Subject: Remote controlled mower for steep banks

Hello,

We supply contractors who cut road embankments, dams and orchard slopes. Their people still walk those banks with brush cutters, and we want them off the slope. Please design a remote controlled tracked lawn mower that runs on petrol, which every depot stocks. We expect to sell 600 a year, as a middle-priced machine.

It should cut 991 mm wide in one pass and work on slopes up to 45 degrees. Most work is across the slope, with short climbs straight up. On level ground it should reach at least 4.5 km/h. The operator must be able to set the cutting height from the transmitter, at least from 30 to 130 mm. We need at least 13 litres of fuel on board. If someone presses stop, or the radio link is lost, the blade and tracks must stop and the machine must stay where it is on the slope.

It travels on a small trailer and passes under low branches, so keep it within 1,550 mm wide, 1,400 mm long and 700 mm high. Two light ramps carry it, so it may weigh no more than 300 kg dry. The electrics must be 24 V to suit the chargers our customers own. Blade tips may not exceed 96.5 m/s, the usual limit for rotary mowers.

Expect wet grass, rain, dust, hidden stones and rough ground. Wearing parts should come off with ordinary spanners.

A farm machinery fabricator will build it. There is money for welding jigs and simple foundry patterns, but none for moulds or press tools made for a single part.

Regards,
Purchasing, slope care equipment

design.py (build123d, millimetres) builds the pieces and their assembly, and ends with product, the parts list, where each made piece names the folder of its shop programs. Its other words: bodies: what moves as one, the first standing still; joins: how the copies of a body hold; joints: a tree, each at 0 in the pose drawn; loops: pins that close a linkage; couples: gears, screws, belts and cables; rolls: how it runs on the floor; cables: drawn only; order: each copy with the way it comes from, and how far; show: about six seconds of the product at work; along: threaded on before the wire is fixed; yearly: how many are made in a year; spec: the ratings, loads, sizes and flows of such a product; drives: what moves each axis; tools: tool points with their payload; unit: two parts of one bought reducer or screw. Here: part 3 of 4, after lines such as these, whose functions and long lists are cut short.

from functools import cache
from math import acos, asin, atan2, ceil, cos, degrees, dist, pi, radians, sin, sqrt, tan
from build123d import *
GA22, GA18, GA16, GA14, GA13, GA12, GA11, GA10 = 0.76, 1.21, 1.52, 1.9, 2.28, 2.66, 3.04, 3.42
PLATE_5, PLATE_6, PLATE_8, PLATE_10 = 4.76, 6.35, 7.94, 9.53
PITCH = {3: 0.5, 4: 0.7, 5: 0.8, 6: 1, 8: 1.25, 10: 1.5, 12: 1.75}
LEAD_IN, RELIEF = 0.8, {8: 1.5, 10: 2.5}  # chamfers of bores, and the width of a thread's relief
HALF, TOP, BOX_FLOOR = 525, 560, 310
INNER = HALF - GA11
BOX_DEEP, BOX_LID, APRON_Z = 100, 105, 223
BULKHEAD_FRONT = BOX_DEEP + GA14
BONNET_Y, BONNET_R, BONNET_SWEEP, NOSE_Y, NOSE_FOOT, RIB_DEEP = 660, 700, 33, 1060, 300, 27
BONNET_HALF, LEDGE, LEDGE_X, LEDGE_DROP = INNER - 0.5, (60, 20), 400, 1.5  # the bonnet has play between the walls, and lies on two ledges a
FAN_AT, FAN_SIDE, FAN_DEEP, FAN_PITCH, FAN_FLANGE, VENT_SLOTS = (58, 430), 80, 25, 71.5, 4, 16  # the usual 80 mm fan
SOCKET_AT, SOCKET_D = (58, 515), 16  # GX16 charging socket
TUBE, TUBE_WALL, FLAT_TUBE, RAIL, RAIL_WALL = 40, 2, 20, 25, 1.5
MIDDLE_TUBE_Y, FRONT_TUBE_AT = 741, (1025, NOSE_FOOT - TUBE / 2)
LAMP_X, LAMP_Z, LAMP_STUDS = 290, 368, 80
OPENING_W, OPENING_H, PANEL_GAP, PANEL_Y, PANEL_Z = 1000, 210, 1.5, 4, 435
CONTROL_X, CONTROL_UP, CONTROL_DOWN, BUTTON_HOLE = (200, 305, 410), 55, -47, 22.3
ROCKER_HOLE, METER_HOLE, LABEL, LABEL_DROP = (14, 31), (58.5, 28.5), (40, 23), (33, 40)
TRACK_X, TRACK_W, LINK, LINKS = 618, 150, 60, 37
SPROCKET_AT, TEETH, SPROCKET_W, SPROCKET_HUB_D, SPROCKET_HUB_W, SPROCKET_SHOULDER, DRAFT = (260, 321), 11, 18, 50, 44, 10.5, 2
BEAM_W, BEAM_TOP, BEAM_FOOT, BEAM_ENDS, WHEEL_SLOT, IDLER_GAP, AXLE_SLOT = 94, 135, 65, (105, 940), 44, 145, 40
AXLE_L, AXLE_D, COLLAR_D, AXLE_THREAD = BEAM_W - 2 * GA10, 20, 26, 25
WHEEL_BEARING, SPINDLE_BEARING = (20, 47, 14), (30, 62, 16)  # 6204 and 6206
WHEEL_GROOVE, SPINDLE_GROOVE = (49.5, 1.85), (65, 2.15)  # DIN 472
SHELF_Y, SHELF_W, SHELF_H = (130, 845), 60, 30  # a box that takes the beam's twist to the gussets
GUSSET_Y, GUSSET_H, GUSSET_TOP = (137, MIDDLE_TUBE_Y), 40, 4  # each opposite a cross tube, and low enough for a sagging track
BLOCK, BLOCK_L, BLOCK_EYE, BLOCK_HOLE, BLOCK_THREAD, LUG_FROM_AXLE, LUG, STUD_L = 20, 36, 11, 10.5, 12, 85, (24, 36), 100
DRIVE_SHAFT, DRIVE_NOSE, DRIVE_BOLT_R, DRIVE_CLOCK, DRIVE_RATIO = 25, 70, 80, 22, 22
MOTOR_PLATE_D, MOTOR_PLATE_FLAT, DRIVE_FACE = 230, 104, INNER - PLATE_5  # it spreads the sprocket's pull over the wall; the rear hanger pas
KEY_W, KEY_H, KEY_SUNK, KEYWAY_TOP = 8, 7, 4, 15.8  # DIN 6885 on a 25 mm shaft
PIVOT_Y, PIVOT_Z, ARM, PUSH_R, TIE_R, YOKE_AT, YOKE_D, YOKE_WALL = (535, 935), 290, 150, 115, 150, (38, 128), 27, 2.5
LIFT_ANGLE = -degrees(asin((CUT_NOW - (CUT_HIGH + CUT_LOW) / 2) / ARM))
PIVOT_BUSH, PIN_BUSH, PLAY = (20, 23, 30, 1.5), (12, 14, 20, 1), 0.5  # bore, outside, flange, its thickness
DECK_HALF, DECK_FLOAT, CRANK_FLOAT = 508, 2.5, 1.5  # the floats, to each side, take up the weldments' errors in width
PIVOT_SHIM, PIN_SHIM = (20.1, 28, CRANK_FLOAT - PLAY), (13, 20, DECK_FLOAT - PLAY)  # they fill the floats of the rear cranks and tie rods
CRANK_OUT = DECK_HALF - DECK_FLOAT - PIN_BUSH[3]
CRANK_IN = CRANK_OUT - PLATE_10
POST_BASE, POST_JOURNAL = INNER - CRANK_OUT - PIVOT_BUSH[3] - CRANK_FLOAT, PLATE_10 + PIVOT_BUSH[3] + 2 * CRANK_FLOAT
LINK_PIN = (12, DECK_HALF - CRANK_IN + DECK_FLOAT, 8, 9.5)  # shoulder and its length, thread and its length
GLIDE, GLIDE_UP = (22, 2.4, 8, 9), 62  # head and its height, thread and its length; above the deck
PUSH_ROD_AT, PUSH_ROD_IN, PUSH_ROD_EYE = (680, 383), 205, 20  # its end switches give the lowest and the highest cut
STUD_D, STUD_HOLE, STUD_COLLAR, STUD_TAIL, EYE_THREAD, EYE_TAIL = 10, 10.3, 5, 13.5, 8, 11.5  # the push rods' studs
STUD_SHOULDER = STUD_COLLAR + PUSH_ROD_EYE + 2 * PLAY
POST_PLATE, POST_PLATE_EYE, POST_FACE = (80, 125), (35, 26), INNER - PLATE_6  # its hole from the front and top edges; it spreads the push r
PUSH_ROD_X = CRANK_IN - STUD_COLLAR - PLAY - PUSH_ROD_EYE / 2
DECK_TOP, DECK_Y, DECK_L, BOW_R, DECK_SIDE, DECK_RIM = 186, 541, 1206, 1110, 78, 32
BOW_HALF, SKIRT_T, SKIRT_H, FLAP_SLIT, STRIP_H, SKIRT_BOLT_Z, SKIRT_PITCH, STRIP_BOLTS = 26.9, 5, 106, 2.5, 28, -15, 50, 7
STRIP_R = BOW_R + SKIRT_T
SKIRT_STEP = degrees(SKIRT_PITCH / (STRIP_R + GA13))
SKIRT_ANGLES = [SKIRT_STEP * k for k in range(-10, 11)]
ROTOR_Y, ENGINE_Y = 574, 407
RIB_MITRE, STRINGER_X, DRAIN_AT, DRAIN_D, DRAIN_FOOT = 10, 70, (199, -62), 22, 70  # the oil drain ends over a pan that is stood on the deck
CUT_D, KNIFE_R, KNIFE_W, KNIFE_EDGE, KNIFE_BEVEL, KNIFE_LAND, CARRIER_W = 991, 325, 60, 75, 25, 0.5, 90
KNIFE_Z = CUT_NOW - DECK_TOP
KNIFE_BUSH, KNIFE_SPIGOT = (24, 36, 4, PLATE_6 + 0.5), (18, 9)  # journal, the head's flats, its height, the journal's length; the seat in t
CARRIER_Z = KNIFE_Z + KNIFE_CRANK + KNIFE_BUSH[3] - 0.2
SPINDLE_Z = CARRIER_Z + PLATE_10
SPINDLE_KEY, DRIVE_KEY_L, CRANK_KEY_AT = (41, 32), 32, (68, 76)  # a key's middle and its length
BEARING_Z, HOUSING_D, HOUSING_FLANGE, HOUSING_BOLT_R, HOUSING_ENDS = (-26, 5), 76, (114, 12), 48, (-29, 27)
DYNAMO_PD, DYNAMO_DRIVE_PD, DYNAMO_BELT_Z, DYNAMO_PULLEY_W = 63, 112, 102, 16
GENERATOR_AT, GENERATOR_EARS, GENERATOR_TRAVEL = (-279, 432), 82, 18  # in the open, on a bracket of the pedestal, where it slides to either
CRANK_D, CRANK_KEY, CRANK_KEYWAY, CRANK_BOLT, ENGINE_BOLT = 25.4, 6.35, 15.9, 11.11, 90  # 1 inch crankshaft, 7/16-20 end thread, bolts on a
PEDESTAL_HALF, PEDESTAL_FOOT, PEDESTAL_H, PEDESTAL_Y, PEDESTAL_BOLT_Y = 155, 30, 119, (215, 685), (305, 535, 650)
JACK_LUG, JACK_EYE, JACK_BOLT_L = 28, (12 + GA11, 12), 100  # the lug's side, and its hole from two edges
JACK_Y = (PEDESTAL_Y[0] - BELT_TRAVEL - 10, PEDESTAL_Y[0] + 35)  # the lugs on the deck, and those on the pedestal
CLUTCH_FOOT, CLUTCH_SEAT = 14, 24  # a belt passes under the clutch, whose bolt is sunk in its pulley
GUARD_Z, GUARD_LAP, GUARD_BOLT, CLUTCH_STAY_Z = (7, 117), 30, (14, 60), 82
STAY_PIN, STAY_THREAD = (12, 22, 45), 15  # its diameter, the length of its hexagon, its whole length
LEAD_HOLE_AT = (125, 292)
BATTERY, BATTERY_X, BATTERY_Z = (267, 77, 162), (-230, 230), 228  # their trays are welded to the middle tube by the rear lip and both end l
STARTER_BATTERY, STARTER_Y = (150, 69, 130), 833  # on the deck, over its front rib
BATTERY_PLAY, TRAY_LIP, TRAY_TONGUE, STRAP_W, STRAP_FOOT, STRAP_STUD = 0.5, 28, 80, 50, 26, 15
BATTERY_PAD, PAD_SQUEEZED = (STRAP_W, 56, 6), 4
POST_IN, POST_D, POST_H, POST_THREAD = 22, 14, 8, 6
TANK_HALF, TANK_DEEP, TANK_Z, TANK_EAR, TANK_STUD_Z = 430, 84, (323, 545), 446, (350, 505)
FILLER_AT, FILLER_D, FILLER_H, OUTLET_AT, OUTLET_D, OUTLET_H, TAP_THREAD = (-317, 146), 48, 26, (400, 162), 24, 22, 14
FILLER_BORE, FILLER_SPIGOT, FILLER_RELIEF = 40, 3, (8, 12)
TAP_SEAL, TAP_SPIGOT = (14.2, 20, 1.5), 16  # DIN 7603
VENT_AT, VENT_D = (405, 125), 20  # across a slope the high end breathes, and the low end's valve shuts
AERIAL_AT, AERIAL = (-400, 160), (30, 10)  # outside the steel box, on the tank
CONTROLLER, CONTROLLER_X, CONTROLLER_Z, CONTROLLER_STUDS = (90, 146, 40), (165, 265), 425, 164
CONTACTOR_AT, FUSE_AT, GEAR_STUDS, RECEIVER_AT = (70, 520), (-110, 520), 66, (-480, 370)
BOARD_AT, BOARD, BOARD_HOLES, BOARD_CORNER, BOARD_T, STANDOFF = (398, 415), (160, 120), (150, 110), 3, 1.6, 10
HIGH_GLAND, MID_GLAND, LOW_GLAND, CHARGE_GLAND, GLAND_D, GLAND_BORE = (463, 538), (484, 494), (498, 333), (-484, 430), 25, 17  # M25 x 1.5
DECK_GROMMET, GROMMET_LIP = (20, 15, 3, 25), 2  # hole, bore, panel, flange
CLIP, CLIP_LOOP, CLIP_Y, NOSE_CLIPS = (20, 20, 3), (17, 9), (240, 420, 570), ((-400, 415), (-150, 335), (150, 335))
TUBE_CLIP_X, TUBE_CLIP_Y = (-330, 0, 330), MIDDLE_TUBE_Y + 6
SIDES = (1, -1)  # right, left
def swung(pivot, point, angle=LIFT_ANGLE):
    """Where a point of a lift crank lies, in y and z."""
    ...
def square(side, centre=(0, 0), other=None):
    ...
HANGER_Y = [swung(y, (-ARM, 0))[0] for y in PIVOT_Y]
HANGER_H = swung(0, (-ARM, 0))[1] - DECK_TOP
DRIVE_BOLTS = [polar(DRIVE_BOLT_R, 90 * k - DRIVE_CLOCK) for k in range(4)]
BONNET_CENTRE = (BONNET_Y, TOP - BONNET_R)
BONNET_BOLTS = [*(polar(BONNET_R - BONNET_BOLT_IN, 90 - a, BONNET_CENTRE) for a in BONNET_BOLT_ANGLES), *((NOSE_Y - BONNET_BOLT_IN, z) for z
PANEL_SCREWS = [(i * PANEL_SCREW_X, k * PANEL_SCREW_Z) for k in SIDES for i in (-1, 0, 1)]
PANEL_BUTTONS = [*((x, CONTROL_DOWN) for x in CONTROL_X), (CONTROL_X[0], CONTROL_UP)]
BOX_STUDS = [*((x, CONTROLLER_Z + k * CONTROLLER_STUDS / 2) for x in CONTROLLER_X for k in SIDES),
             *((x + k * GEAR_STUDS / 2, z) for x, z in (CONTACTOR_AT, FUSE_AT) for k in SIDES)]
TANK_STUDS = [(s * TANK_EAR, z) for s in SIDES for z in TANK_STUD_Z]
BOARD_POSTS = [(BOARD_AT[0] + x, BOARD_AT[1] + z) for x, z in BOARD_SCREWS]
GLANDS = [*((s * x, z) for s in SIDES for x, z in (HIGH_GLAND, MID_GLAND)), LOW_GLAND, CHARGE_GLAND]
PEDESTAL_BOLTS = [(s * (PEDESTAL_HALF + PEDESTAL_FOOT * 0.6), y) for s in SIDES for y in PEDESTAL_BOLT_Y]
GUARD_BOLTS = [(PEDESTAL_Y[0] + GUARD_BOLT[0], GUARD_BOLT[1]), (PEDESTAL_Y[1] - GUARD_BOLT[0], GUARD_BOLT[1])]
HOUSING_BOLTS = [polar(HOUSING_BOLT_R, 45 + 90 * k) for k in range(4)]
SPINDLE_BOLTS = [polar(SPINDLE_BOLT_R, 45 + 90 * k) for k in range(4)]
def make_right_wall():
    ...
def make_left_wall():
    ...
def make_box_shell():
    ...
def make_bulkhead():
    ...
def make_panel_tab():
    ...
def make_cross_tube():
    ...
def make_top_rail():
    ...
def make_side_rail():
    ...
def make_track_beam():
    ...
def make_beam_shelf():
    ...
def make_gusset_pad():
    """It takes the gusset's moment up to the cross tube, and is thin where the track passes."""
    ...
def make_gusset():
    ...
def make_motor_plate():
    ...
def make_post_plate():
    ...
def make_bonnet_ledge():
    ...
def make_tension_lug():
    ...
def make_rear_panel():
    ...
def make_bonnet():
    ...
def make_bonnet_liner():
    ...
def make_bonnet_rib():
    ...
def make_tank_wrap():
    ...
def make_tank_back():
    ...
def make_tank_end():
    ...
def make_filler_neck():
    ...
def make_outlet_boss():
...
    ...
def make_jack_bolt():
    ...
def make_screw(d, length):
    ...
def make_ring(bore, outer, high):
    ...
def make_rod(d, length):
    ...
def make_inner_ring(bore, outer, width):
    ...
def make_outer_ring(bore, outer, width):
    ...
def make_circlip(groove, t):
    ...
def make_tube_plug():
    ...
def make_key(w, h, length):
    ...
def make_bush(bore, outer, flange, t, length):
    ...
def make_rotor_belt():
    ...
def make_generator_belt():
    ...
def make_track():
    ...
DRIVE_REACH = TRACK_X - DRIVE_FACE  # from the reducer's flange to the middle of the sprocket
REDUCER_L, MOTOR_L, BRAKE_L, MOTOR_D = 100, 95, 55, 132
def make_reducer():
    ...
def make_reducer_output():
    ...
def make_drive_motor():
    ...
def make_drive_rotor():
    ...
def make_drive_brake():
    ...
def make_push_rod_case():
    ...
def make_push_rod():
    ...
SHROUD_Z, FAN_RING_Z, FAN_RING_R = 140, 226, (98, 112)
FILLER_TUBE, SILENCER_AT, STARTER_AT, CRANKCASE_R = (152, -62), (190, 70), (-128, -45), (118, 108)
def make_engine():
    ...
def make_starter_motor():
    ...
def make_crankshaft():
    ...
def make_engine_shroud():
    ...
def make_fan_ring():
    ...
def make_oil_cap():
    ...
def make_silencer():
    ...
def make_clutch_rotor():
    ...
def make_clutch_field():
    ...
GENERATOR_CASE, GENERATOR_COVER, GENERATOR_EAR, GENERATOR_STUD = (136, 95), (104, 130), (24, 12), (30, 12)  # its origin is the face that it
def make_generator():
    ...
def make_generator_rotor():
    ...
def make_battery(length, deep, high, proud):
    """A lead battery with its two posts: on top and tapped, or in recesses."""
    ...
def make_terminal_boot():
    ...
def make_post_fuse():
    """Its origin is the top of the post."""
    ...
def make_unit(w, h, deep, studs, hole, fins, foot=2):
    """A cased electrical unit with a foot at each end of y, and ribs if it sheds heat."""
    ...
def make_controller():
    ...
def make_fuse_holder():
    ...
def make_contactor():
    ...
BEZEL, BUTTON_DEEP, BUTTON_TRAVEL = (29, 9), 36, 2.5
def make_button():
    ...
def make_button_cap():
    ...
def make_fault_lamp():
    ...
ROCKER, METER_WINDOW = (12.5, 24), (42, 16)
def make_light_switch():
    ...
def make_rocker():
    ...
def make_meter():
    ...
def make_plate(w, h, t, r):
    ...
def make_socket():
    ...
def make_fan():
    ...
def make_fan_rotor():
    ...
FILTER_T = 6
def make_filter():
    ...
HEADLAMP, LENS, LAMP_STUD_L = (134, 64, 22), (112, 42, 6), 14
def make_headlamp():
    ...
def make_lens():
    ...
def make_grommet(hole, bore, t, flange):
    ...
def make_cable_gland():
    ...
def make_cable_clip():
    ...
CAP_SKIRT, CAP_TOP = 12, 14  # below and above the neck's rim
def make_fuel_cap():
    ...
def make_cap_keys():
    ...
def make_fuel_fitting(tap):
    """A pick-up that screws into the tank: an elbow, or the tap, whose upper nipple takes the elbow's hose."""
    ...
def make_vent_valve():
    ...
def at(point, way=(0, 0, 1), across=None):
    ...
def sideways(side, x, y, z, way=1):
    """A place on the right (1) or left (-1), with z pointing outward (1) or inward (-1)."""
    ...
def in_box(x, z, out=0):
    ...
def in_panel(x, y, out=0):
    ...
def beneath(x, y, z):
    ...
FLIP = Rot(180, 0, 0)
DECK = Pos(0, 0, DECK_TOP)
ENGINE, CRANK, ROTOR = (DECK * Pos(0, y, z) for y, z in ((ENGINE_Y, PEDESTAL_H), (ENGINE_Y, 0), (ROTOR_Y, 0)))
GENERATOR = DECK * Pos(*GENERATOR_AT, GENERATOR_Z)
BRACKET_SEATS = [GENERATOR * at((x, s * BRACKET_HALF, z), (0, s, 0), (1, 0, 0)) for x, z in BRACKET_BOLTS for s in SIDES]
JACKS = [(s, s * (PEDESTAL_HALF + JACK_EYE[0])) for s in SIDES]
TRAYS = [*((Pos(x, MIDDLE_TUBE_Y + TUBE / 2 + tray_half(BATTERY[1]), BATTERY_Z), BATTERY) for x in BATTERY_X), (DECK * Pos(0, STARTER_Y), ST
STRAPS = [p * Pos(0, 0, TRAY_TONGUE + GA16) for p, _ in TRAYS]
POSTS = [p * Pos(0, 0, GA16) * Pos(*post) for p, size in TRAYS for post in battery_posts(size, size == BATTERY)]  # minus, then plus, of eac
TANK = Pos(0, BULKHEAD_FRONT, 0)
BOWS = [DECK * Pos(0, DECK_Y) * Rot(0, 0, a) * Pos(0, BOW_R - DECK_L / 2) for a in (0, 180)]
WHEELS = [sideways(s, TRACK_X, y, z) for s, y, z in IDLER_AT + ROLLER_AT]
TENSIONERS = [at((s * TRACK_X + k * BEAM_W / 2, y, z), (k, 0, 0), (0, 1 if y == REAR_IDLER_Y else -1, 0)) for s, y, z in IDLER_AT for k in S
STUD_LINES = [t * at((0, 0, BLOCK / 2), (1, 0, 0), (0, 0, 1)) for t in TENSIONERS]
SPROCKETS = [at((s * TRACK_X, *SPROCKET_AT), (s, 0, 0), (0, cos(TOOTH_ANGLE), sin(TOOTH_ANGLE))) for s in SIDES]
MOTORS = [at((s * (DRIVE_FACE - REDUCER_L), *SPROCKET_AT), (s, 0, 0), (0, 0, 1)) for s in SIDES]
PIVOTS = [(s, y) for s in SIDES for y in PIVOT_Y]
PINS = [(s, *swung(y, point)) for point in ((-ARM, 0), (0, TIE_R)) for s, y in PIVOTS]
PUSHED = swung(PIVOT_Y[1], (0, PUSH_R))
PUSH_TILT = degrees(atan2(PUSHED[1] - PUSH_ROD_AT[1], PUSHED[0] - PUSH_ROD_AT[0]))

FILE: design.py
CRANKS = [Pos(s * (CRANK_OUT - PLATE_10 / 2), y, PIVOT_Z) * Rot(LIFT_ANGLE, 0, 0) for s, y in PIVOTS]
KNIVES = [ROTOR * Rot(0, 0, a) * Pos(KNIFE_R, 0, 0) for a in (0, 180)]
LAMPS = [at((s * LAMP_X, NOSE_Y, LAMP_Z), (0, 1, 0), (1, 0, 0)) for s in SIDES]
BUTTONS = [in_panel(*p) for p in PANEL_BUTTONS]
FAN = sideways(1, INNER, *FAN_AT, -1)
FILLER = Pos(*FILLER_AT, TANK_Z[1])
OUTLETS = [at((s * OUTLET_AT[0], OUTLET_AT[1], TANK_Z[0]), (0, 0, -1), (0, -s, 0)) for s in SIDES]
KEYSEAT = at((DRIVE_SHAFT / 2 - KEY_SUNK, 0, 0), (1, 0, 0), (0, 0, 1))

PLACES = {
    "Right wall": [Pos(HALF - GA11 / 2, 0, 0)],
    "Left wall": [Pos(GA11 / 2 - HALF, 0, 0)],
    "Box shell": [Pos(0, 0, PANEL_Z)],
    "Bulkhead": [Pos(0, BOX_DEEP, 0)],
    "Panel tab": [in_panel(x, y, -GA16) * Rot(0, 0, 180 * (y < 0)) for x, y in PANEL_SCREWS],
    "Cross tube": [Pos(0, BULKHEAD_FRONT + TUBE / 2, APRON_Z + TUBE / 2), Pos(0, *FRONT_TUBE_AT), Pos(0, MIDDLE_TUBE_Y, APRON_Z + TUBE / 2)],
    "Top rail": [Pos(0, BONNET_Y - TUBE / 2, TOP - FLAT_TUBE / 2)],
    "Side rail": [Pos(s * (INNER - RAIL / 2), (BOX_LID + BONNET_Y) / 2, TOP - RAIL / 2) * Rot(0, 0, 90) for s in SIDES],
    "Track beam": [Pos(s * TRACK_X, 0, 0) for s in SIDES],
    "Beam shelf": [Pos(s * (HALF + SHELF_W / 2), sum(SHELF_Y) / 2, BEAM_TOP + SHELF_H / 2) * Rot(0, 0, 90) for s in SIDES],
    "Gusset pad": [Pos(s * (HALF + PLATE_8 / 2), y, BEAM_TOP + SHELF_H) for s in SIDES for y in GUSSET_Y],
    "Gusset": [at((s * (HALF + PLATE_8), y, BEAM_TOP + SHELF_H), across=(s, 0, 0)) for s in SIDES for y in GUSSET_Y],
    "Motor plate": [Pos(s * (INNER - PLATE_5 / 2), *SPROCKET_AT) for s in SIDES],
    "Post plate": [Pos(s * (INNER - PLATE_6 / 2), *PUSH_ROD_AT) for s in SIDES],
    "Bonnet ledge": [Pos(s * LEDGE_X, BONNET_Y, TOP - LEDGE_DROP) for s in SIDES],
    "Tension lug": [p * Pos(0, 0, LUG_FROM_AXLE) for p in STUD_LINES],
    "Box stud": [in_box(*p, -GA14) for p in BOX_STUDS],
    "Tank stud": [in_box(*p) * FLIP for p in TANK_STUDS],
    "Standoff": [in_box(*p, -GA14) for p in BOARD_POSTS],
    "Cable gland": [in_box(*p, -GA14) * FLIP for p in GLANDS],
    "Gland nut": [in_box(*p) for p in GLANDS],
    "Cable clip": [*(Pos(s * (INNER - RAIL / 2), y, TOP - RAIL) * FLIP for s in SIDES for y in CLIP_Y), *(at((x, NOSE_Y - GA18, z), (0, -1, 0), (0, 0, 1)) for x, z in NOSE_CLIPS),
                   *(at((INNER - RAIL, y, TOP - RAIL / 2), (-1, 0, 0), (0, 0, 1)) for y in CLIP_Y), *(at((x, TUBE_CLIP_Y, APRON_Z + TUBE), across=(0, 1, 0)) for x in TUBE_CLIP_X)],

    "Tank wrap": [TANK],
    "Tank back": [TANK],
    "Tank end": [TANK * Pos(s * (TANK_HALF - 2 - GA18 / 2), 0, 0) for s in SIDES],
    "Filler neck": [FILLER],
    "Outlet boss": OUTLETS,
    "Tank nut": [in_box(*p, -GA14 - GA16) * FLIP for p in TANK_STUDS],
    "Fuel cap": [FILLER * Pos(0, 0, FILLER_H)],
    "Cap keys": [FILLER * Pos(0, 0, FILLER_H + CAP_TOP)],
    "Tap seal": [p * Pos(0, 0, OUTLET_H) for p in OUTLETS],
    "Fuel elbow": [OUTLETS[0] * Pos(0, 0, OUTLET_H + TAP_SEAL[2])],
    "Fuel tap": [OUTLETS[1] * Pos(0, 0, OUTLET_H + TAP_SEAL[2])],
    "Vent valve": [Pos(s * VENT_AT[0], VENT_AT[1], TANK_Z[1]) for s in SIDES],
    "Aerial": [Pos(*AERIAL_AT, TANK_Z[1])],

    "Idler": WHEELS[:4],
    "Roller": WHEELS[4:],
    "Wheel bearing inner": [w * Pos(0, 0, z) for w in WHEELS for z in (-WHEEL_BEARING[2], 0)],
    "Wheel bearing outer": [w * Pos(0, 0, z) for w in WHEELS for z in (-WHEEL_BEARING[2], 0)],
    "Wheel circlip": [w * Pos(0, 0, WHEEL_BEARING[2]) for w in WHEELS],
    "Axle": WHEELS,
    "Axle spacer": [w * Pos(0, 0, WHEEL_BEARING[2]) for w in WHEELS],
    "Roller bolt": [w * turn * Pos(0, 0, BEAM_W / 2) for w in WHEELS[4:] for turn in (Location(), FLIP)],
    "Tension block": TENSIONERS,
    "Idler bolt": [t * Pos(0, 0, BLOCK) for t in TENSIONERS],
    "Tension stud": [p * Pos(0, 0, BLOCK_L - BLOCK_EYE - BLOCK_THREAD + STUD_L) for p in STUD_LINES],
    "Tension nut": [p * Pos(0, 0, LUG_FROM_AXLE) * turn * Pos(0, 0, PLATE_6 / 2) for p in STUD_LINES for turn in (FLIP, Location())],
    "Reducer": [sideways(s, DRIVE_FACE, *SPROCKET_AT) * Rot(0, 0, -s * DRIVE_CLOCK) for s in SIDES],
    "Reducer output": [p * Pos(0, 0, -DRIVE_REACH) for p in SPROCKETS],
    "Drive motor": MOTORS,
    "Drive rotor": MOTORS,
    "Drive brake": [p * Pos(0, 0, -MOTOR_L) for p in MOTORS],
    "Drive bolt": [sideways(s, HALF, SPROCKET_AT[0] + y, SPROCKET_AT[1] + z) for s in SIDES for y, z in DRIVE_BOLTS],
    "Sprocket": SPROCKETS,
    "Sprocket key": [p * KEYSEAT for p in SPROCKETS],
    "End washer": [*(p * Pos(0, 0, SPROCKET_HUB_W / 2) for p in SPROCKETS), ROTOR * Pos(0, 0, PULLEY_BOSS[1])],
    "Track": [Pos(s * TRACK_X, 0, 0) for s in SIDES],

    "Rear crank": CRANKS[0::2],
    "Front crank": CRANKS[1::2],
    "Yoke tube": [Pos(0, *swung(PIVOT_Y[1], YOKE_AT))],
    "Tube plug": [sideways(s, CRANK_OUT, *swung(PIVOT_Y[1], YOKE_AT)) for s in SIDES],
    "Pivot bush": [sideways(s, CRANK_OUT, y, PIVOT_Z) for s, y in PIVOTS],
    "Pivot post": [sideways(s, INNER, y, PIVOT_Z, -1) for s, y in PIVOTS],
    "Pivot bolt": [sideways(s, HALF, y, PIVOT_Z) for s, y in PIVOTS],
    "Pivot washer": [sideways(s, INNER - POST_BASE - POST_JOURNAL, y, PIVOT_Z, -1) for s, y in PIVOTS],
    "Pivot nut": [sideways(s, INNER - POST_BASE - POST_JOURNAL - WASHER[2], y, PIVOT_Z, -1) for s, y in PIVOTS],
    "Pivot shim": [sideways(s, INNER - POST_BASE - x, PIVOT_Y[0], PIVOT_Z, -1) for x in (0, POST_JOURNAL - PIVOT_SHIM[2]) for s in SIDES],
    "Pin shim": [sideways(s, DECK_HALF - x, y, z, -1) for x in (0, LINK_PIN[1] - PIN_SHIM[2]) for s, y, z in PINS[4:]],
    "Pin bush": [sideways(s, CRANK_OUT, y, z) for s, y, z in PINS],
    "Link pin": [sideways(s, DECK_HALF, y, z, -1) for s, y, z in PINS],
    "Tie rod": [Pos(s * (DECK_HALF + PLATE_10 / 2), *swung(sum(PIVOT_Y) / 2, (0, TIE_R))) for s in SIDES],
    "Push rod post": [sideways(s, POST_FACE, *PUSH_ROD_AT, -1) for s in SIDES],
    "Post stud": [sideways(s, CRANK_IN, *PUSH_ROD_AT, -1) for s in SIDES],
    "Crank stud": [sideways(s, CRANK_IN, *PUSHED, -1) for s in SIDES],
    "Stud nut": [sideways(s, x, *p) for x, p in ((HALF, PUSH_ROD_AT), (CRANK_OUT, PUSHED)) for s in SIDES],
    "Push rod case": [Pos(s * PUSH_ROD_X, *PUSH_ROD_AT) * Rot(PUSH_TILT, 0, 0) for s in SIDES],
    "Push rod": [Pos(s * PUSH_ROD_X, *PUSHED) * Rot(PUSH_TILT, 0, 0) for s in SIDES],
    "Eye nut": [sideways(s, CRANK_IN - STUD_SHOULDER, *p, -1) for p in (PUSH_ROD_AT, PUSHED) for s in SIDES],

    "Deck plate": [DECK * Pos(0, DECK_Y)],
    "Deck rim": BOWS,
    "Deck rib": [DECK * Pos(0, y, -GA12 - FLAT_TUBE / 2) for y in HANGER_Y],
    "Hanger": [Pos(s * (DECK_HALF + PLATE_10 / 2), y, z) for s, y, z in PINS[:4]],
    "Deck stringer": [DECK * Pos(s * STRINGER_X, sum(HANGER_Y) / 2, -GA12 - FLAT_TUBE / 2) * Rot(0, 0, 90) for s in SIDES],
    "Glide": [sideways(s, DECK_HALF + PLATE_10, y, DECK_TOP + GLIDE_UP) for s, y, _ in PINS[:4]],
    "Skirt": BOWS,
    "Clamp strip": [b * Rot(0, 0, k * STRIP_BOLTS * SKIRT_STEP) for b in BOWS for k in (-1, 0, 1)],
    "Skirt bolt": [b * radial(a, STRIP_R + GA13, SKIRT_BOLT_Z) for b in BOWS for a in SKIRT_ANGLES],
    "Skirt nut": [b * radial(a, BOW_R - GA12, SKIRT_BOLT_Z) * FLIP for b in BOWS for a in SKIRT_ANGLES],
    "Spindle housing": [ROTOR],
    "Housing bolt": [beneath(x, ROTOR_Y + y, -GA12) for x, y in HOUSING_BOLTS],
    "Spindle bearing inner": [ROTOR * Pos(0, 0, z) for z in BEARING_Z],
    "Spindle bearing outer": [ROTOR * Pos(0, 0, z) for z in BEARING_Z],
    "Inner spacer": [ROTOR * Pos(0, 0, BEARING_Z[1] - BEARING_GAP)],
    "Outer spacer": [ROTOR * Pos(0, 0, BEARING_Z[1] - BEARING_GAP)],
    "Spindle circlip": [ROTOR * Pos(0, 0, PULLEY_HUB[1])],
    "Spindle": [ROTOR],
    "Spindle key": [ROTOR * Pos(0, 0, SPINDLE_KEY[0]) * KEYSEAT],
    "Rotor pulley": [ROTOR],
    "Blade carrier": [ROTOR * Pos(0, 0, CARRIER_Z)],
    "Carrier bolt": [beneath(x, ROTOR_Y + y, CARRIER_Z) for x, y in SPINDLE_BOLTS],
    "Knife": [k * Pos(0, 0, KNIFE_Z) for k in KNIVES],
    "Knife bush": [k * Pos(0, 0, CARRIER_Z) for k in KNIVES],

    "Knife bolt": [k * Pos(0, 0, SPINDLE_Z) for k in KNIVES],
    "Generator": [GENERATOR],
    "Generator rotor": [GENERATOR],
    "Generator bolt": [GENERATOR * Pos(s * GENERATOR_EARS, 0, GENERATOR_EAR[1]) for s in SIDES],
    "Generator nut": [GENERATOR * Pos(s * GENERATOR_EARS, 0, -GA12) * FLIP for s in SIDES],
    "Generator bracket": [GENERATOR],
    "Generator guard": [GENERATOR],
    "Pedestal": [DECK],
    "Clinch nut": [*(DECK * sideways(s, PEDESTAL_HALF - GA11, *p, -1) for p in GUARD_BOLTS for s in SIDES), *(p * Pos(0, 0, -GA12) * FLIP for p in BRACKET_SEATS)],
    "Jack lug": [*(DECK * at((x, JACK_Y[0], JACK_EYE[0]), (0, s, 0), (0, 0, 1)) for s, x in JACKS), *(DECK * at((x, JACK_Y[1], JACK_EYE[0]), (0, -s, 0), (s, 0, 0)) for s, x in JACKS)],
    "Jack bolt": [DECK * at((x, JACK_Y[0] - PLATE_6 / 2, JACK_EYE[0]), (0, -1, 0), (1, 0, 0)) for _, x in JACKS],
    "Jack nut": [DECK * at((x, JACK_Y[1] + PLATE_6 / 2, JACK_EYE[0]), (0, 1, 0), (1, 0, 0)) for _, x in JACKS],
    "Pedestal bolt": [DECK * Pos(*p, GA11) for p in PEDESTAL_BOLTS],
    "Pedestal nut": [beneath(*p, -GA12) for p in PEDESTAL_BOLTS],
    "Engine": [ENGINE],
    "Starter motor": [ENGINE],
    "Crankshaft": [ENGINE],
    "Engine shroud": [ENGINE],
    "Fan ring": [ENGINE * Pos(0, 0, FAN_RING_Z)],
    "Oil cap": [ENGINE * Pos(*FILLER_TUBE, 180)],
    "Silencer": [ENGINE],
    "Engine bolt": [beneath(*p, PEDESTAL_H - GA11) for p in square(2 * ENGINE_BOLT, (0, ENGINE_Y))],
    "Crank key": [CRANK * at((CRANK_D / 2 - CRANK_KEY / 2, 0, CRANK_KEY_AT[0]), (1, 0, 0), (0, 0, 1))],
    "Crank pulley": [CRANK * Pos(0, 0, DYNAMO_BELT_Z)],
    "Clutch rotor": [CRANK],
    "Clutch field": [CRANK * Pos(0, 0, CLUTCH_STAY_Z)],
    "Crank bolt": [beneath(0, ENGINE_Y, CLUTCH_SEAT)],
    "Stay bolt": [DECK * sideways(1, PEDESTAL_HALF, ENGINE_Y, CLUTCH_STAY_Z)],
    "Stay pin": [DECK * sideways(1, PEDESTAL_HALF - GA11, ENGINE_Y, CLUTCH_STAY_Z, -1)],
    "Rotor belt": [DECK * Pos(0, 0, z) for z in TWIN],
    "Generator belt": [DECK],
    "Belt guard": [DECK * Pos(0, y) * Rot(0, 0, a) for (y, _), a in zip(GUARD_BOLTS, (0, 180))],
    "Guard bolt": [*(DECK * sideways(s, PEDESTAL_HALF + GA16, *p) for p in GUARD_BOLTS for s in SIDES), *(p * Pos(0, 0, GA18) for p in BRACKET_SEATS)],
    "Deck grommet": [DECK * Pos(*LEAD_HOLE_AT, PEDESTAL_H)],

    "Traction tray": [p for p, _ in TRAYS[:2]],
    "Battery tray": [TRAYS[2][0]],
    "Tray stud": [p * Pos(*stud, TRAY_TONGUE) for p, size in TRAYS for stud in strap_studs(size)],
    "Battery": [p * Pos(0, 0, GA16) for p, _ in TRAYS[:2]],
    "Starter battery": [TRAYS[2][0] * Pos(0, 0, GA16)],
    "Battery strap": STRAPS[:2],
    "Battery cover": STRAPS[2:],
    "Battery pad": [p * Pos(0, 0, strap_high(size) - GA16) * FLIP for p, (_, size) in zip(STRAPS, TRAYS)],
    "Strap nut": [p * Pos(*stud, GA16) for p, (_, size) in zip(STRAPS, TRAYS) for stud in strap_studs(size)],
    "Terminal boot": POSTS[:3],
    "Post fuse": [POSTS[3] * Pos(0, 0, POST_H)],

    "Motor controller": [in_box(x, CONTROLLER_Z) for x in CONTROLLER_X],
    "Contactor": [in_box(*CONTACTOR_AT) * Rot(0, 0, 90)],
    "Main fuse": [in_box(*FUSE_AT) * Rot(0, 0, 90)],
    "Box nut": [in_box(*p, 2) for p in BOX_STUDS],
    "Receiver": [in_box(*RECEIVER_AT)],
    "Control board": [in_box(*BOARD_AT, STANDOFF - GA14)],
    "Board screw": [in_box(*p, STANDOFF - GA14 + BOARD_T) for p in BOARD_POSTS],
    "Fan": [FAN],
    "Fan rotor": [FAN],
    "Fan screw": [sideways(1, INNER - FAN_DEEP, *p, -1) for p in square(FAN_PITCH, FAN_AT)],
    "Filter": [sideways(-1, HALF, *FAN_AT)],
    "Filter screw": [sideways(-1, HALF + FILTER_T, *p) for p in square(FAN_PITCH, FAN_AT)],
    "Vent nut": [sideways(s, x, *p, s) for s, x in ((1, HALF), (-1, INNER)) for p in square(FAN_PITCH, FAN_AT)],
    "Charging socket": [sideways(-1, HALF, *SOCKET_AT)],
    "Socket nut": [sideways(-1, INNER, *SOCKET_AT, -1)],

    "Rear panel": [in_panel(0, 0, -GA16)],
    "Panel screw": [in_panel(*p) for p in PANEL_SCREWS],
    "Start button": BUTTONS[0:1],
    "Stop button": BUTTONS[1:2],
    "Power button": BUTTONS[2:3],
    "Start cap": [BUTTONS[0] * Pos(0, 0, 1 + BUTTON_TRAVEL)],
    "Stop cap": [BUTTONS[1] * Pos(0, 0, 1 + BUTTON_TRAVEL)],
    "Power cap": [BUTTONS[2] * Pos(0, 0, 1 + BUTTON_TRAVEL)],
    "Fault lamp": BUTTONS[3:],
    "Panel nut": [p * Pos(0, 0, -GA16) * FLIP for p in BUTTONS],
    "Light switch": [in_panel(CONTROL_X[1], CONTROL_UP)],
    "Rocker": [in_panel(CONTROL_X[1], CONTROL_UP, 1.5)],
    "Meter": [in_panel(CONTROL_X[2], CONTROL_UP)],
    "Meter glass": [in_panel(CONTROL_X[2], CONTROL_UP, 1.5)],
    "Legend plate": [*(in_panel(x + 3, y - drop) for y, drop in zip((CONTROL_UP, CONTROL_DOWN), LABEL_DROP) for x in CONTROL_X), sideways(1, HALF, FAN_AT[0], FAN_AT[1] - 60)],

    "Bonnet": [Location()],
    "Bonnet liner": [Pos(0, *BONNET_CENTRE)],
    "Bonnet rib": [Pos(s * (BONNET_HALF - GA11 / 2), 0, 0) for s in SIDES],
    "Rib nut": [sideways(s, BONNET_HALF - GA11, *p, -1) for s in SIDES for p in BONNET_BOLTS],
    "Bonnet bolt": [sideways(s, HALF, *p) for s in SIDES for p in BONNET_BOLTS],
    "Headlamp": LAMPS,
    "Lens": [p * Pos(0, 0, HEADLAMP[2]) for p in LAMPS],
    "Lamp nut": [p * Pos(k * LAMP_STUDS / 2, 0, -GA18) * FLIP for p in LAMPS for k in SIDES],
}
PLACES["End bolt"] = [p * Pos(0, 0, PLATE_6) for p in PLACES["End washer"]]

BOLTS = {"Roller bolt": (10, 20), "Idler bolt": (10, 45), "Drive bolt": (8, 20), "End bolt": (10, 25), "Pivot bolt": (12, 55), "Skirt bolt": (6, 20),
         "Housing bolt": (8, 16), "Carrier bolt": (10, 20), "Knife bolt": (10, 20), "Generator bolt": (8, 25), "Pedestal bolt": (8, 16), "Engine bolt": (10, 25), "Crank bolt": (CRANK_BOLT, 30),
         "Stay bolt": (8, 16), "Guard bolt": (6, 10), "Bonnet bolt": (6, 12)}
FLANGE_NUTS = {"Tank nut": 6, "Skirt nut": 6, "Generator nut": 8, "Box nut": 5, "Strap nut": 5, "Lamp nut": 6}

if __name__ == "__main__":
    assembly = Compound(children=[
        *[p * make_right_wall() for p in PLACES["Right wall"]],  # Right wall
        *[p * make_left_wall() for p in PLACES["Left wall"]],  # Left wall
        *[p * make_box_shell() for p in PLACES["Box shell"]],  # Box shell
        *[p * make_bulkhead() for p in PLACES["Bulkhead"]],  # Bulkhead
        *[p * make_panel_tab() for p in PLACES["Panel tab"]],  # Panel tab
        *[p * make_cross_tube() for p in PLACES["Cross tube"]],  # Cross tube
        *[p * make_top_rail() for p in PLACES["Top rail"]],  # Top rail
        *[p * make_side_rail() for p in PLACES["Side rail"]],  # Side rail
        *[p * make_track_beam() for p in PLACES["Track beam"]],  # Track beam
        *[p * make_beam_shelf() for p in PLACES["Beam shelf"]],  # Beam shelf
        *[p * make_gusset_pad() for p in PLACES["Gusset pad"]],  # Gusset pad
        *[p * make_gusset() for p in PLACES["Gusset"]],  # Gusset
        *[p * make_motor_plate() for p in PLACES["Motor plate"]],  # Motor plate
        *[p * make_post_plate() for p in PLACES["Post plate"]],  # Post plate
        *[p * make_bonnet_ledge() for p in PLACES["Bonnet ledge"]],  # Bonnet ledge
        *[p * make_tension_lug() for p in PLACES["Tension lug"]],  # Tension lug
        *[p * make_ring(0, 5, 12) for p in PLACES["Box stud"]],  # Box stud
        *[p * make_ring(0, 6, 12) for p in PLACES["Tank stud"]],  # Tank stud
        *[p * make_ring(3, 4.2, STANDOFF) for p in PLACES["Standoff"]],  # Standoff
        *[p * make_cable_gland() for p in PLACES["Cable gland"]],  # Cable gland
        *[p * make_nut(GLAND_D) for p in PLACES["Gland nut"]],  # Gland nut
        *[p * make_cable_clip() for p in PLACES["Cable clip"]],  # Cable clip
        *[p * make_tank_wrap() for p in PLACES["Tank wrap"]],  # Tank wrap
        *[p * make_tank_back() for p in PLACES["Tank back"]],  # Tank back
        *[p * make_tank_end() for p in PLACES["Tank end"]],  # Tank end
        *[p * make_filler_neck() for p in PLACES["Filler neck"]],  # Filler neck
        *[p * make_outlet_boss() for p in PLACES["Outlet boss"]],  # Outlet boss
        *[p * make_flange_nut(FLANGE_NUTS["Tank nut"]) for p in PLACES["Tank nut"]],  # Tank nut
        *[p * make_fuel_cap() for p in PLACES["Fuel cap"]],  # Fuel cap
        *[p * make_cap_keys() for p in PLACES["Cap keys"]],  # Cap keys
        *[p * make_fuel_fitting(True) for p in PLACES["Fuel tap"]],  # Fuel tap
        *[p * make_fuel_fitting(False) for p in PLACES["Fuel elbow"]],  # Fuel elbow
        *[p * make_vent_valve() for p in PLACES["Vent valve"]],  # Vent valve
        *[p * make_ring(*TAP_SEAL) for p in PLACES["Tap seal"]],  # Tap seal
        *[p * make_ring(0, *AERIAL) for p in PLACES["Aerial"]],  # Aerial
        *[p * make_idler() for p in PLACES["Idler"]],  # Idler
        *[p * make_roller() for p in PLACES["Roller"]],  # Roller
        *[p * make_inner_ring(*WHEEL_BEARING) for p in PLACES["Wheel bearing inner"]],  # Wheel bearing inner
        *[p * make_outer_ring(*WHEEL_BEARING) for p in PLACES["Wheel bearing outer"]],  # Wheel bearing outer
        *[p * make_circlip(WHEEL_GROOVE[0], 1.75) for p in PLACES["Wheel circlip"]],  # Wheel circlip
        *[p * make_axle() for p in PLACES["Axle"]],  # Axle
        *[p * make_axle_spacer() for p in PLACES["Axle spacer"]],  # Axle spacer
        *[p * make_flange_bolt(*BOLTS["Roller bolt"]) for p in PLACES["Roller bolt"]],  # Roller bolt
        *[p * make_tension_block() for p in PLACES["Tension block"]],  # Tension block
        *[p * make_flange_bolt(*BOLTS["Idler bolt"]) for p in PLACES["Idler bolt"]],  # Idler bolt
        *[p * make_rod(8, STUD_L) for p in PLACES["Tension stud"]],  # Tension stud
        *[p * make_nut(8) for p in PLACES["Tension nut"]],  # Tension nut
        *[p * make_reducer() for p in PLACES["Reducer"]],  # Reducer
        *[p * make_reducer_output() for p in PLACES["Reducer output"]],  # Reducer output
        *[p * make_drive_motor() for p in PLACES["Drive motor"]],  # Drive motor
        *[p * make_drive_rotor() for p in PLACES["Drive rotor"]],  # Drive rotor
        *[p * make_drive_brake() for p in PLACES["Drive brake"]],  # Drive brake
        *[p * make_flange_bolt(*BOLTS["Drive bolt"]) for p in PLACES["Drive bolt"]],  # Drive bolt
        *[p * make_sprocket() for p in PLACES["Sprocket"]],  # Sprocket
        *[p * make_key(KEY_W, KEY_H, DRIVE_KEY_L) for p in PLACES["Sprocket key"]],  # Sprocket key
        *[p * make_end_washer() for p in PLACES["End washer"]],  # End washer
        *[p * make_flange_bolt(*BOLTS["End bolt"]) for p in PLACES["End bolt"]],  # End bolt
        *[p * make_track() for p in PLACES["Track"]],  # Track
        *[p * make_rear_crank() for p in PLACES["Rear crank"]],  # Rear crank
        *[p * make_front_crank() for p in PLACES["Front crank"]],  # Front crank
        *[p * make_yoke_tube() for p in PLACES["Yoke tube"]],  # Yoke tube
        *[p * make_tube_plug() for p in PLACES["Tube plug"]],  # Tube plug
        *[p * make_bush(*PIVOT_BUSH, 11) for p in PLACES["Pivot bush"]],  # Pivot bush
        *[p * make_pivot_post() for p in PLACES["Pivot post"]],  # Pivot post
        *[p * make_flange_bolt(*BOLTS["Pivot bolt"]) for p in PLACES["Pivot bolt"]],  # Pivot bolt
        *[p * make_ring(*WASHER) for p in PLACES["Pivot washer"]],  # Pivot washer
        *[p * make_nut(12, True) for p in PLACES["Pivot nut"]],  # Pivot nut
        *[p * make_bush(*PIN_BUSH, 10) for p in PLACES["Pin bush"]],  # Pin bush
        *[p * make_ring(*PIVOT_SHIM) for p in PLACES["Pivot shim"]],  # Pivot shim
        *[p * make_ring(*PIN_SHIM) for p in PLACES["Pin shim"]],  # Pin shim
        *[p * make_link_pin() for p in PLACES["Link pin"]],  # Link pin
        *[p * make_tie_rod() for p in PLACES["Tie rod"]],  # Tie rod
        *[p * make_push_rod_post() for p in PLACES["Push rod post"]],  # Push rod post
        *[p * make_post_stud() for p in PLACES["Post stud"]],  # Post stud
        *[p * make_crank_stud() for p in PLACES["Crank stud"]],  # Crank stud
        *[p * make_nut(STUD_D, True) for p in PLACES["Stud nut"]],  # Stud nut
        *[p * make_nut(EYE_THREAD, True) for p in PLACES["Eye nut"]],  # Eye nut
        *[p * make_push_rod_case() for p in PLACES["Push rod case"]],  # Push rod case
        *[p * make_push_rod() for p in PLACES["Push rod"]],  # Push rod
        *[p * make_deck_plate() for p in PLACES["Deck plate"]],  # Deck plate
        *[p * make_deck_rim() for p in PLACES["Deck rim"]],  # Deck rim
        *[p * make_deck_rib() for p in PLACES["Deck rib"]],  # Deck rib
        *[p * make_hanger() for p in PLACES["Hanger"]],  # Hanger
        *[p * make_deck_stringer() for p in PLACES["Deck stringer"]],  # Deck stringer
        *[p * make_glide() for p in PLACES["Glide"]],  # Glide
        *[p * make_skirt() for p in PLACES["Skirt"]],  # Skirt
        *[p * make_clamp_strip() for p in PLACES["Clamp strip"]],  # Clamp strip
        *[p * make_flange_bolt(*BOLTS["Skirt bolt"]) for p in PLACES["Skirt bolt"]],  # Skirt bolt
        *[p * make_flange_nut(FLANGE_NUTS["Skirt nut"]) for p in PLACES["Skirt nut"]],  # Skirt nut
        *[p * make_spindle_housing() for p in PLACES["Spindle housing"]],  # Spindle housing
        *[p * make_flange_bolt(*BOLTS["Housing bolt"]) for p in PLACES["Housing bolt"]],  # Housing bolt
        *[p * make_inner_ring(*SPINDLE_BEARING) for p in PLACES["Spindle bearing inner"]],  # Spindle bearing inner
        *[p * make_outer_ring(*SPINDLE_BEARING) for p in PLACES["Spindle bearing outer"]],  # Spindle bearing outer
        *[p * make_inner_spacer() for p in PLACES["Inner spacer"]],  # Inner spacer
        *[p * make_outer_spacer() for p in PLACES["Outer spacer"]],  # Outer spacer
        *[p * make_circlip(SPINDLE_GROOVE[0], 2) for p in PLACES["Spindle circlip"]],  # Spindle circlip
        *[p * make_spindle() for p in PLACES["Spindle"]],  # Spindle
        *[p * make_key(KEY_W, KEY_H, SPINDLE_KEY[1]) for p in PLACES["Spindle key"]],  # Spindle key
        *[p * make_rotor_pulley() for p in PLACES["Rotor pulley"]],  # Rotor pulley
        *[p * make_blade_carrier() for p in PLACES["Blade carrier"]],  # Blade carrier
        *[p * make_flange_bolt(*BOLTS["Carrier bolt"]) for p in PLACES["Carrier bolt"]],  # Carrier bolt
        *[p * make_knife() for p in PLACES["Knife"]],  # Knife
        *[p * make_knife_bush() for p in PLACES["Knife bush"]],  # Knife bush
        *[p * make_flange_bolt(*BOLTS["Knife bolt"]) for p in PLACES["Knife bolt"]],  # Knife bolt
        *[p * make_generator() for p in PLACES["Generator"]],  # Generator
        *[p * make_generator_rotor() for p in PLACES["Generator rotor"]],  # Generator rotor
        *[p * make_flange_bolt(*BOLTS["Generator bolt"]) for p in PLACES["Generator bolt"]],  # Generator bolt
        *[p * make_flange_nut(FLANGE_NUTS["Generator nut"]) for p in PLACES["Generator nut"]],  # Generator nut
        *[p * make_generator_bracket() for p in PLACES["Generator bracket"]],  # Generator bracket
        *[p * make_generator_guard() for p in PLACES["Generator guard"]],  # Generator guard
        *[p * make_pedestal() for p in PLACES["Pedestal"]],  # Pedestal
        *[p * make_clinch_nut() for p in PLACES["Clinch nut"]],  # Clinch nut
        *[p * make_jack_lug() for p in PLACES["Jack lug"]],  # Jack lug
        *[p * make_jack_bolt() for p in PLACES["Jack bolt"]],  # Jack bolt
        *[p * make_nut(8, True) for p in PLACES["Jack nut"]],  # Jack nut
        *[p * make_flange_bolt(*BOLTS["Pedestal bolt"]) for p in PLACES["Pedestal bolt"]],  # Pedestal bolt
        *[p * make_weld_nut() for p in PLACES["Pedestal nut"]],  # Pedestal nut
        *[p * make_engine() for p in PLACES["Engine"]],  # Engine
        *[p * make_starter_motor() for p in PLACES["Starter motor"]],  # Starter motor
        *[p * make_crankshaft() for p in PLACES["Crankshaft"]],  # Crankshaft
        *[p * make_engine_shroud() for p in PLACES["Engine shroud"]],  # Engine shroud
        *[p * make_fan_ring() for p in PLACES["Fan ring"]],  # Fan ring
        *[p * make_oil_cap() for p in PLACES["Oil cap"]],  # Oil cap
        *[p * make_silencer() for p in PLACES["Silencer"]],  # Silencer
        *[p * make_flange_bolt(*BOLTS["Engine bolt"]) for p in PLACES["Engine bolt"]],  # Engine bolt
        *[p * make_key(CRANK_KEY, CRANK_KEY, CRANK_KEY_AT[1]) for p in PLACES["Crank key"]],  # Crank key
        *[p * make_crank_pulley() for p in PLACES["Crank pulley"]],  # Crank pulley
        *[p * make_clutch_rotor() for p in PLACES["Clutch rotor"]],  # Clutch rotor
        *[p * make_clutch_field() for p in PLACES["Clutch field"]],  # Clutch field
        *[p * make_flange_bolt(*BOLTS["Crank bolt"]) for p in PLACES["Crank bolt"]],  # Crank bolt
        *[p * make_flange_bolt(*BOLTS["Stay bolt"]) for p in PLACES["Stay bolt"]],  # Stay bolt
        *[p * make_stay_pin() for p in PLACES["Stay pin"]],  # Stay pin
        *[p * make_rotor_belt() for p in PLACES["Rotor belt"]],  # Rotor belt
        *[p * make_generator_belt() for p in PLACES["Generator belt"]],  # Generator belt
        *[p * make_belt_guard() for p in PLACES["Belt guard"]],  # Belt guard
        *[p * make_flange_bolt(*BOLTS["Guard bolt"]) for p in PLACES["Guard bolt"]],  # Guard bolt
        *[p * make_grommet(*DECK_GROMMET) for p in PLACES["Deck grommet"]],  # Deck grommet
        *[p * make_battery_tray() for p in PLACES["Battery tray"]],  # Battery tray
        *[p * make_traction_tray() for p in PLACES["Traction tray"]],  # Traction tray
        *[p * make_ring(0, 5, 12) for p in PLACES["Tray stud"]],  # Tray stud
        *[p * make_battery(*STARTER_BATTERY, False) for p in PLACES["Starter battery"]],  # Starter battery
        *[p * make_battery_cover() for p in PLACES["Battery cover"]],  # Battery cover
        *[p * make_plate(*BATTERY_PAD, 3) for p in PLACES["Battery pad"]],  # Battery pad
        *[p * make_battery(*BATTERY, True) for p in PLACES["Battery"]],  # Battery
        *[p * make_battery_strap() for p in PLACES["Battery strap"]],  # Battery strap
        *[p * make_flange_nut(FLANGE_NUTS["Strap nut"]) for p in PLACES["Strap nut"]],  # Strap nut
        *[p * make_terminal_boot() for p in PLACES["Terminal boot"]],  # Terminal boot
        *[p * make_post_fuse() for p in PLACES["Post fuse"]],  # Post fuse
        *[p * make_controller() for p in PLACES["Motor controller"]],  # Motor controller
        *[p * make_contactor() for p in PLACES["Contactor"]],  # Contactor
        *[p * make_fuse_holder() for p in PLACES["Main fuse"]],  # Main fuse
        *[p * make_flange_nut(FLANGE_NUTS["Box nut"]) for p in PLACES["Box nut"]],  # Box nut
        *[p * make_unit(46, 26, 15, 0, 0, 0) for p in PLACES["Receiver"]],  # Receiver
        *[p * make_control_board() for p in PLACES["Control board"]],  # Control board
        *[p * make_screw(3, 8) for p in PLACES["Board screw"]],  # Board screw
        *[p * make_fan() for p in PLACES["Fan"]],  # Fan
        *[p * make_fan_rotor() for p in PLACES["Fan rotor"]],  # Fan rotor
        *[p * make_screw(4, 40) for p in PLACES["Fan screw"]],  # Fan screw
        *[p * make_filter() for p in PLACES["Filter"]],  # Filter
        *[p * make_screw(4, 16) for p in PLACES["Filter screw"]],  # Filter screw
        *[p * make_nut(4, True) for p in PLACES["Vent nut"]],  # Vent nut
        *[p * make_socket() for p in PLACES["Charging socket"]],  # Charging socket
        *[p * make_nut(SOCKET_D) for p in PLACES["Socket nut"]],  # Socket nut
        *[p * make_rear_panel() for p in PLACES["Rear panel"]],  # Rear panel
        *[p * make_screw(6, 10) for p in PLACES["Panel screw"]],  # Panel screw
        *[p * make_button() for p in PLACES["Start button"]],  # Start button
        *[p * make_button() for p in PLACES["Stop button"]],  # Stop button
        *[p * make_button() for p in PLACES["Power button"]],  # Power button
        *[p * make_button_cap() for p in PLACES["Start cap"]],  # Start cap
        *[p * make_button_cap() for p in PLACES["Stop cap"]],  # Stop cap
        *[p * make_button_cap() for p in PLACES["Power cap"]],  # Power cap
        *[p * make_fault_lamp() for p in PLACES["Fault lamp"]],  # Fault lamp
        *[p * make_nut(22) for p in PLACES["Panel nut"]],  # Panel nut
        *[p * make_light_switch() for p in PLACES["Light switch"]],  # Light switch
        *[p * make_rocker() for p in PLACES["Rocker"]],  # Rocker
        *[p * make_meter() for p in PLACES["Meter"]],  # Meter
        *[p * make_plate(*METER_WINDOW, 0.8, 1) for p in PLACES["Meter glass"]],  # Meter glass
        *[p * make_plate(*LABEL, 0.4, 3) for p in PLACES["Legend plate"]],  # Legend plate
        *[p * make_bonnet() for p in PLACES["Bonnet"]],  # Bonnet
        *[p * make_bonnet_liner() for p in PLACES["Bonnet liner"]],  # Bonnet liner
        *[p * make_bonnet_rib() for p in PLACES["Bonnet rib"]],  # Bonnet rib
        *[p * make_clinch_nut() for p in PLACES["Rib nut"]],  # Rib nut
        *[p * make_flange_bolt(*BOLTS["Bonnet bolt"]) for p in PLACES["Bonnet bolt"]],  # Bonnet bolt
        *[p * make_headlamp() for p in PLACES["Headlamp"]],  # Headlamp
        *[p * make_lens() for p in PLACES["Lens"]],  # Lens
        *[p * make_flange_nut(FLANGE_NUTS["Lamp nut"]) for p in PLACES["Lamp nut"]],  # Lamp nut
    ])


def of(name, *numbers):
    """The copies of a piece: all of them, or those with these numbers."""
    return [f"{name}-{k}" for k in numbers or range(1, len(PLACES[name]) + 1)]


def every(*names):
    return [copy for name in names for copy in of(name)]


def made(material, finish, **more):
    return {"material": material, "finish": finish, **more}


def bought(name, finish, material=None, grams=None, *threads, **more):
    return {"bought": name, "finish": finish, **({"material": material} if material else {}), **({"grams": grams} if grams else {}), **({"threads": list(threads)} if threads else {}), **more}


def thread(male, d, start, end, pitch=None):
    """A thread between two points, or two heights on the z axis."""
    start, end = ([*p] if isinstance(p, tuple) else [0, 0, p] for p in (start, end))
    return {"male": male, "d": d, "pitch": pitch or PITCH[d], "from": start, "to": end}


def bolt(d, length, finish, locked):
    plating = "zinc plated" if finish == ZINC else "yellow zinc plated"
    name = f"serrated hex flange bolt M{d} x {length}, class 8.8, {plating}, DIN 6921" if d in PITCH else "crankshaft bolt 7/16-20 UNF x 30 with a 34 mm flange, grade 8"
    return bought(name + ", with a thread-locking patch" * locked, finish, "steel, class 8.8", None, thread(True, d, 0, -length, PITCH.get(d, 1.27)))


def axis_of(copy, way=(0, 0, 1)):
    """Where an axis of a copy points."""
    name, _, k = copy.rpartition("-")
    place = PLACES[name][int(k) - 1]
    return [round(v, 5) for v in (place * Pos(*way)).position - place.position]


def point_of(copy, point=(0, 0, 0)):
    name, _, k = copy.rpartition("-")
    return [*(PLACES[name][int(k) - 1] * Pos(*point)).position]


def put(copies, way=None, travel=40):
    return [{"put": copies, **({"from": list(way), "travel": travel} if way else {})}]


def fit(copies, travel=30, way=(0, 0, 1)):
    """Each copy comes along its own axis; those that come the same way share a step."""
    ways = {}
    for copy in copies:
        ways.setdefault(tuple(axis_of(copy, way)), []).append(copy)
    return [step for w, same in ways.items() for step in put(same, w, travel)]


def lead(copies, *path):
    return [{"put": copies, "path": [list(move) for move in path]}]


def group(name, *steps):
    return [{"group": name, "steps": [s for some in steps for s in some]}]


def hinge(name, on, moves, point, axis, **more):
    return {"name": name, "type": "hinge", "on": on, "moves": moves, "at": list(point), "axis": list(axis), **more}


RED, BLACK, ZINC = "#e2101f paint", "black paint", "zinc steel"
S235, S355, DC01, C45, FREE = "mild steel S235", "structural steel S355", "steel DC01", "steel C45", "free-cutting steel 11SMnPb30"
GEARMOTOR = "brushless gear motor 24 V 1 kW 3000 rpm with planetary gearbox 22:1, spring brake 8 N m and Hall sensors"
PETROL = "vertical shaft petrol engine 452 cc 12 kW with electric start, charge coil, fuel pump, air cleaner, and silencer with spark arrester and heat shield"
CLUTCH = "electromagnetic blade clutch and brake 24 V 50 W 110 N m, 25.4 bore, twin SPA pulley 100"
DYNAMO = "alternator 28 V 90 A with two inner fans, built-in rectifier and regulator, and SPZ pulley 63"
PUSHER = "electric linear actuator 24 V, 1500 N, 6 mm/s, stroke 100, 10 mm eyes, with end switches"
BLOWER = "axial fan 80 x 80 x 25 with closed corners, 24 V, 64 m3/h"
BUTTON_KINDS = {"Start": "momentary 1 NO", "Stop": "latching 1 NC", "Power": "latching 1 NO"}
X, Y, Z, BACK, BELOW = (1, 0, 0), (0, 1, 0), (0, 0, 1), (0, -1, 0), (0, 0, -1)
HANDS = (("right", 1, 1), ("left", -1, 2))  # name, side, number of the copy
WHEEL_NAMES = [f"{hand} {end} {kind}" for kind in ("idler", "roller") for hand, _, _ in HANDS for end in ("rear", "front")]
WHEEL_COPIES = every("Idler", "Roller")

MADE = {
    **{name: made(S235, RED) for name in ("Right wall", "Left wall", "Cross tube", "Top rail", "Side rail", "Track beam", "Beam shelf", "Bonnet ledge", "Tension lug", "Clamp strip")},
    **{name: made(DC01, RED) for name in ("Box shell", "Bulkhead", "Rear panel", "Bonnet", "Traction tray")},
    **{name: made(DC01, BLACK) for name in ("Tank wrap", "Tank back", "Tank end", "Belt guard", "Generator guard", "Battery tray")},
    **{name: made(S235, BLACK) for name in ("Deck plate", "Deck rim", "Deck stringer", "Yoke tube")},
    "Deck rib": made(S355, BLACK),
    **{name: made(S355, RED) for name in ("Gusset", "Gusset pad")},
    "Motor plate": made(S235, RED),
    "Panel tab": made(S235, RED, threads=[thread(False, 6, 0, -PLATE_6)]),
    "Bonnet liner": made(DC01, "#9c1f30 paint"),
    "Bonnet rib": made(S235, RED),
    "Filler neck": made(S235, BLACK, threads=[thread(True, FILLER_D, FILLER_RELIEF[1], FILLER_H, 2)]),
    "Outlet boss": made(S235, BLACK, threads=[thread(False, TAP_THREAD, -GA18, OUTLET_H, 1.5)]),
    "Idler": made("cast iron", ZINC),
    "Roller": made("cast iron", ZINC),
    "Axle": made(C45, ZINC, threads=[thread(False, 10, s * AXLE_L / 2, s * (AXLE_L / 2 - AXLE_THREAD)) for s in SIDES]),
    "Axle spacer": made(FREE, ZINC),
    "Tension block": made(S235, ZINC),
    "Sprocket": made("ductile iron", BLACK),
    "Rear crank": made(S355, BLACK),
    "Front crank": made(S355, BLACK),
    "Tie rod": made(S355, ZINC, threads=[thread(False, LINK_PIN[2], *((x, s * (PIVOT_Y[1] - PIVOT_Y[0]) / 2, 0) for x in (-PLATE_10 / 2, PLATE_10 / 2))) for s in SIDES]),
    "Hanger": made(S355, BLACK, threads=[thread(False, LINK_PIN[2], (-PLATE_10 / 2, 0, z), (PLATE_10 / 2, 0, z)) for z in (0, GLIDE_UP - HANGER_H)]),
    "Pivot post": made(C45, ZINC),
    "Push rod post": made(FREE, ZINC),
    "Link pin": made(C45, ZINC, threads=[thread(True, LINK_PIN[2], -RELIEF[LINK_PIN[2]], -LINK_PIN[3])]),  # set with thread locker
    **{name: made(C45, ZINC, threads=[thread(True, STUD_D, -stud_shank(grip) - RELIEF[STUD_D], -grip - STUD_TAIL),
                                      thread(True, EYE_THREAD, STUD_SHOULDER + RELIEF[EYE_THREAD], STUD_SHOULDER + EYE_TAIL)]) for name, grip in STUD_GRIP.items()},
    "Skirt": made("rubber NR", "#5d554e rubber"),  # belting with fabric plies
    **{name: made(S235, RED) for name in ("Pedestal", "Generator bracket", "Jack lug")},
    "Stay pin": made(C45, ZINC, threads=[thread(False, 8, 0, STAY_THREAD)]),
    "Spindle housing": made("cast iron", BLACK),
    "Spindle": made(C45, "blackened steel"),
    "Inner spacer": made(FREE, "blackened steel"),
    "Outer spacer": made(S235, "blackened steel"),
    "Rotor pulley": made("cast iron", "blackened steel"),
    "Crank pulley": made(FREE, ZINC),
    "Blade carrier": made(S355, BLACK),
    "Knife": made("wear steel 450 HB", BLACK),  # boron steel
    "Knife bush": made("alloy steel 42CrMo4", "blackened steel", threads=[thread(False, 10, KNIFE_SPIGOT[1], -KNIFE_BUSH[3] - KNIFE_BUSH[2])]),
    **{name: made(DC01, ZINC) for name in ("Battery strap", "Battery cover")},
    "Control board": made("FR4", "green plastic"),
    "End washer": made(S355, ZINC),
    "Post plate": made(S235, RED),
}

BOUGHT = {
    **{name: bolt(*size, "brass" if name == "Skirt bolt" else ZINC, name in ("End bolt", "Carrier bolt", "Knife bolt", "Crank bolt", "Skirt bolt")) for name, size in BOLTS.items()},
    **{name: bought(f"serrated flange nut M{d}, class 8, zinc plated, DIN 6923", ZINC, "steel, class 8", None, thread(False, d, 0, FLANGE_NUT[d][1])) for name, d in FLANGE_NUTS.items()},
    **{name: {"bought": size} for name, size in (
        ("Box stud", "STUD M5x12"), ("Tray stud", "STUD M5x12"), ("Tank stud", "STUD M6x12"), ("Standoff", f"STANDOFF M3x{STANDOFF}"),
        ("Tension stud", f"ROD M8x{STUD_L}"), ("Tension nut", "ISO4032 M8"), ("Pivot nut", "ISO10511 M12"), ("Jack bolt", f"ISO4017 M8x{JACK_BOLT_L}"), ("Jack nut", "ISO10511 M8"),
        ("Board screw", "ISO7045 M3x8"), ("Fan screw", "ISO7045 M4x40"), ("Filter screw", "ISO7045 M4x16"), ("Vent nut", "ISO10511 M4"),
        ("Stud nut", f"ISO10511 M{STUD_D}"), ("Eye nut", f"ISO10511 M{EYE_THREAD}"), ("Clinch nut", "CLINCH M6"), ("Rib nut", "CLINCH M6"),
        ("Panel screw", "ISO7380 M6x10"))},  # the panel's and the board's screws are set with thread locker
    "Pedestal nut": bought("hexagon weld nut M8, DIN 929, bare steel", BLACK, "steel", None, thread(False, 8, -WELD_PILOT[1], WELD_NUT[1])),
    "Deck grommet": bought("rubber grommet for a 20 mm hole, 20 x 15, 3 mm panel", "black rubber", "rubber", 2.17, flexible=True),
    "Cable gland": bought("cable gland M25 x 1.5, cable 9 to 17 mm, nylon, IP68, with a multi-hole seal", "black plastic", "pa6", 19, thread(True, GLAND_D, 0, -9, 1.5)),

    "Gland nut": bought("gland locknut M25 x 1.5, nylon", "black plastic", "pa6", 3, thread(False, GLAND_D, 0, NUT[GLAND_D][1], 1.5)),
    "Cable clip": bought("self-adhesive cable tie mount 20 x 20 with its tie", "black plastic", "pa6", 2),
    "Aerial": bought("self-adhesive puck aerial 2.4 GHz, 30 x 10, with a coaxial lead", "black plastic", "ABS", 15),
    "Glide": bought("screw-in nylon glide 22 x 2.4, M8 x 9", "black plastic", "pa6", 2, thread(True, GLIDE[2], 0, -GLIDE[3])),
    "Battery pad": bought("self-adhesive EPDM foam pad 56 x 50 x 6", "black rubber", "EPDM foam", 3),
    "Tap seal": bought("flat sealing ring DIN 7603 14 x 20 x 1.5, copper, for M14", "copper", "copper, annealed", 2.1),
    "Fuel cap": bought("sealed locking fuel cap M48 x 2 without a vent, with two keys", "#2a86c8 paint", "aluminium", 110, thread(False, FILLER_D, -CAP_SKIRT, 0, 2)),
    "Cap keys": bought("sealed locking fuel cap M48 x 2 without a vent, with two keys", "#3a383c plastic", "brass", 20),
    "Fuel tap": bought("fuel tap M14 x 1.5 with a second inlet, 8 mm nipples, and a strainer pick-up whose float shuts it when dry", ZINC, "zinc", 85, thread(True, TAP_THREAD, 0, -TAP_SPIGOT, 1.5)),
    "Fuel elbow": bought("fuel elbow M14 x 1.5 with an 8 mm nipple, and a strainer pick-up whose float shuts it when dry", ZINC, "zinc", 55, thread(True, TAP_THREAD, 0, -TAP_SPIGOT, 1.5)),
    "Vent valve": bought("push-in roll-over vent valve for petrol tanks, in its grommet for a 20 mm hole", "black rubber", "NBR rubber and acetal", 12),
    "Wheel circlip": bought("bore circlip DIN 472 47 x 1.75, groove 49.5 x 1.85", "blackened steel", "spring steel", 7, flexible=True),
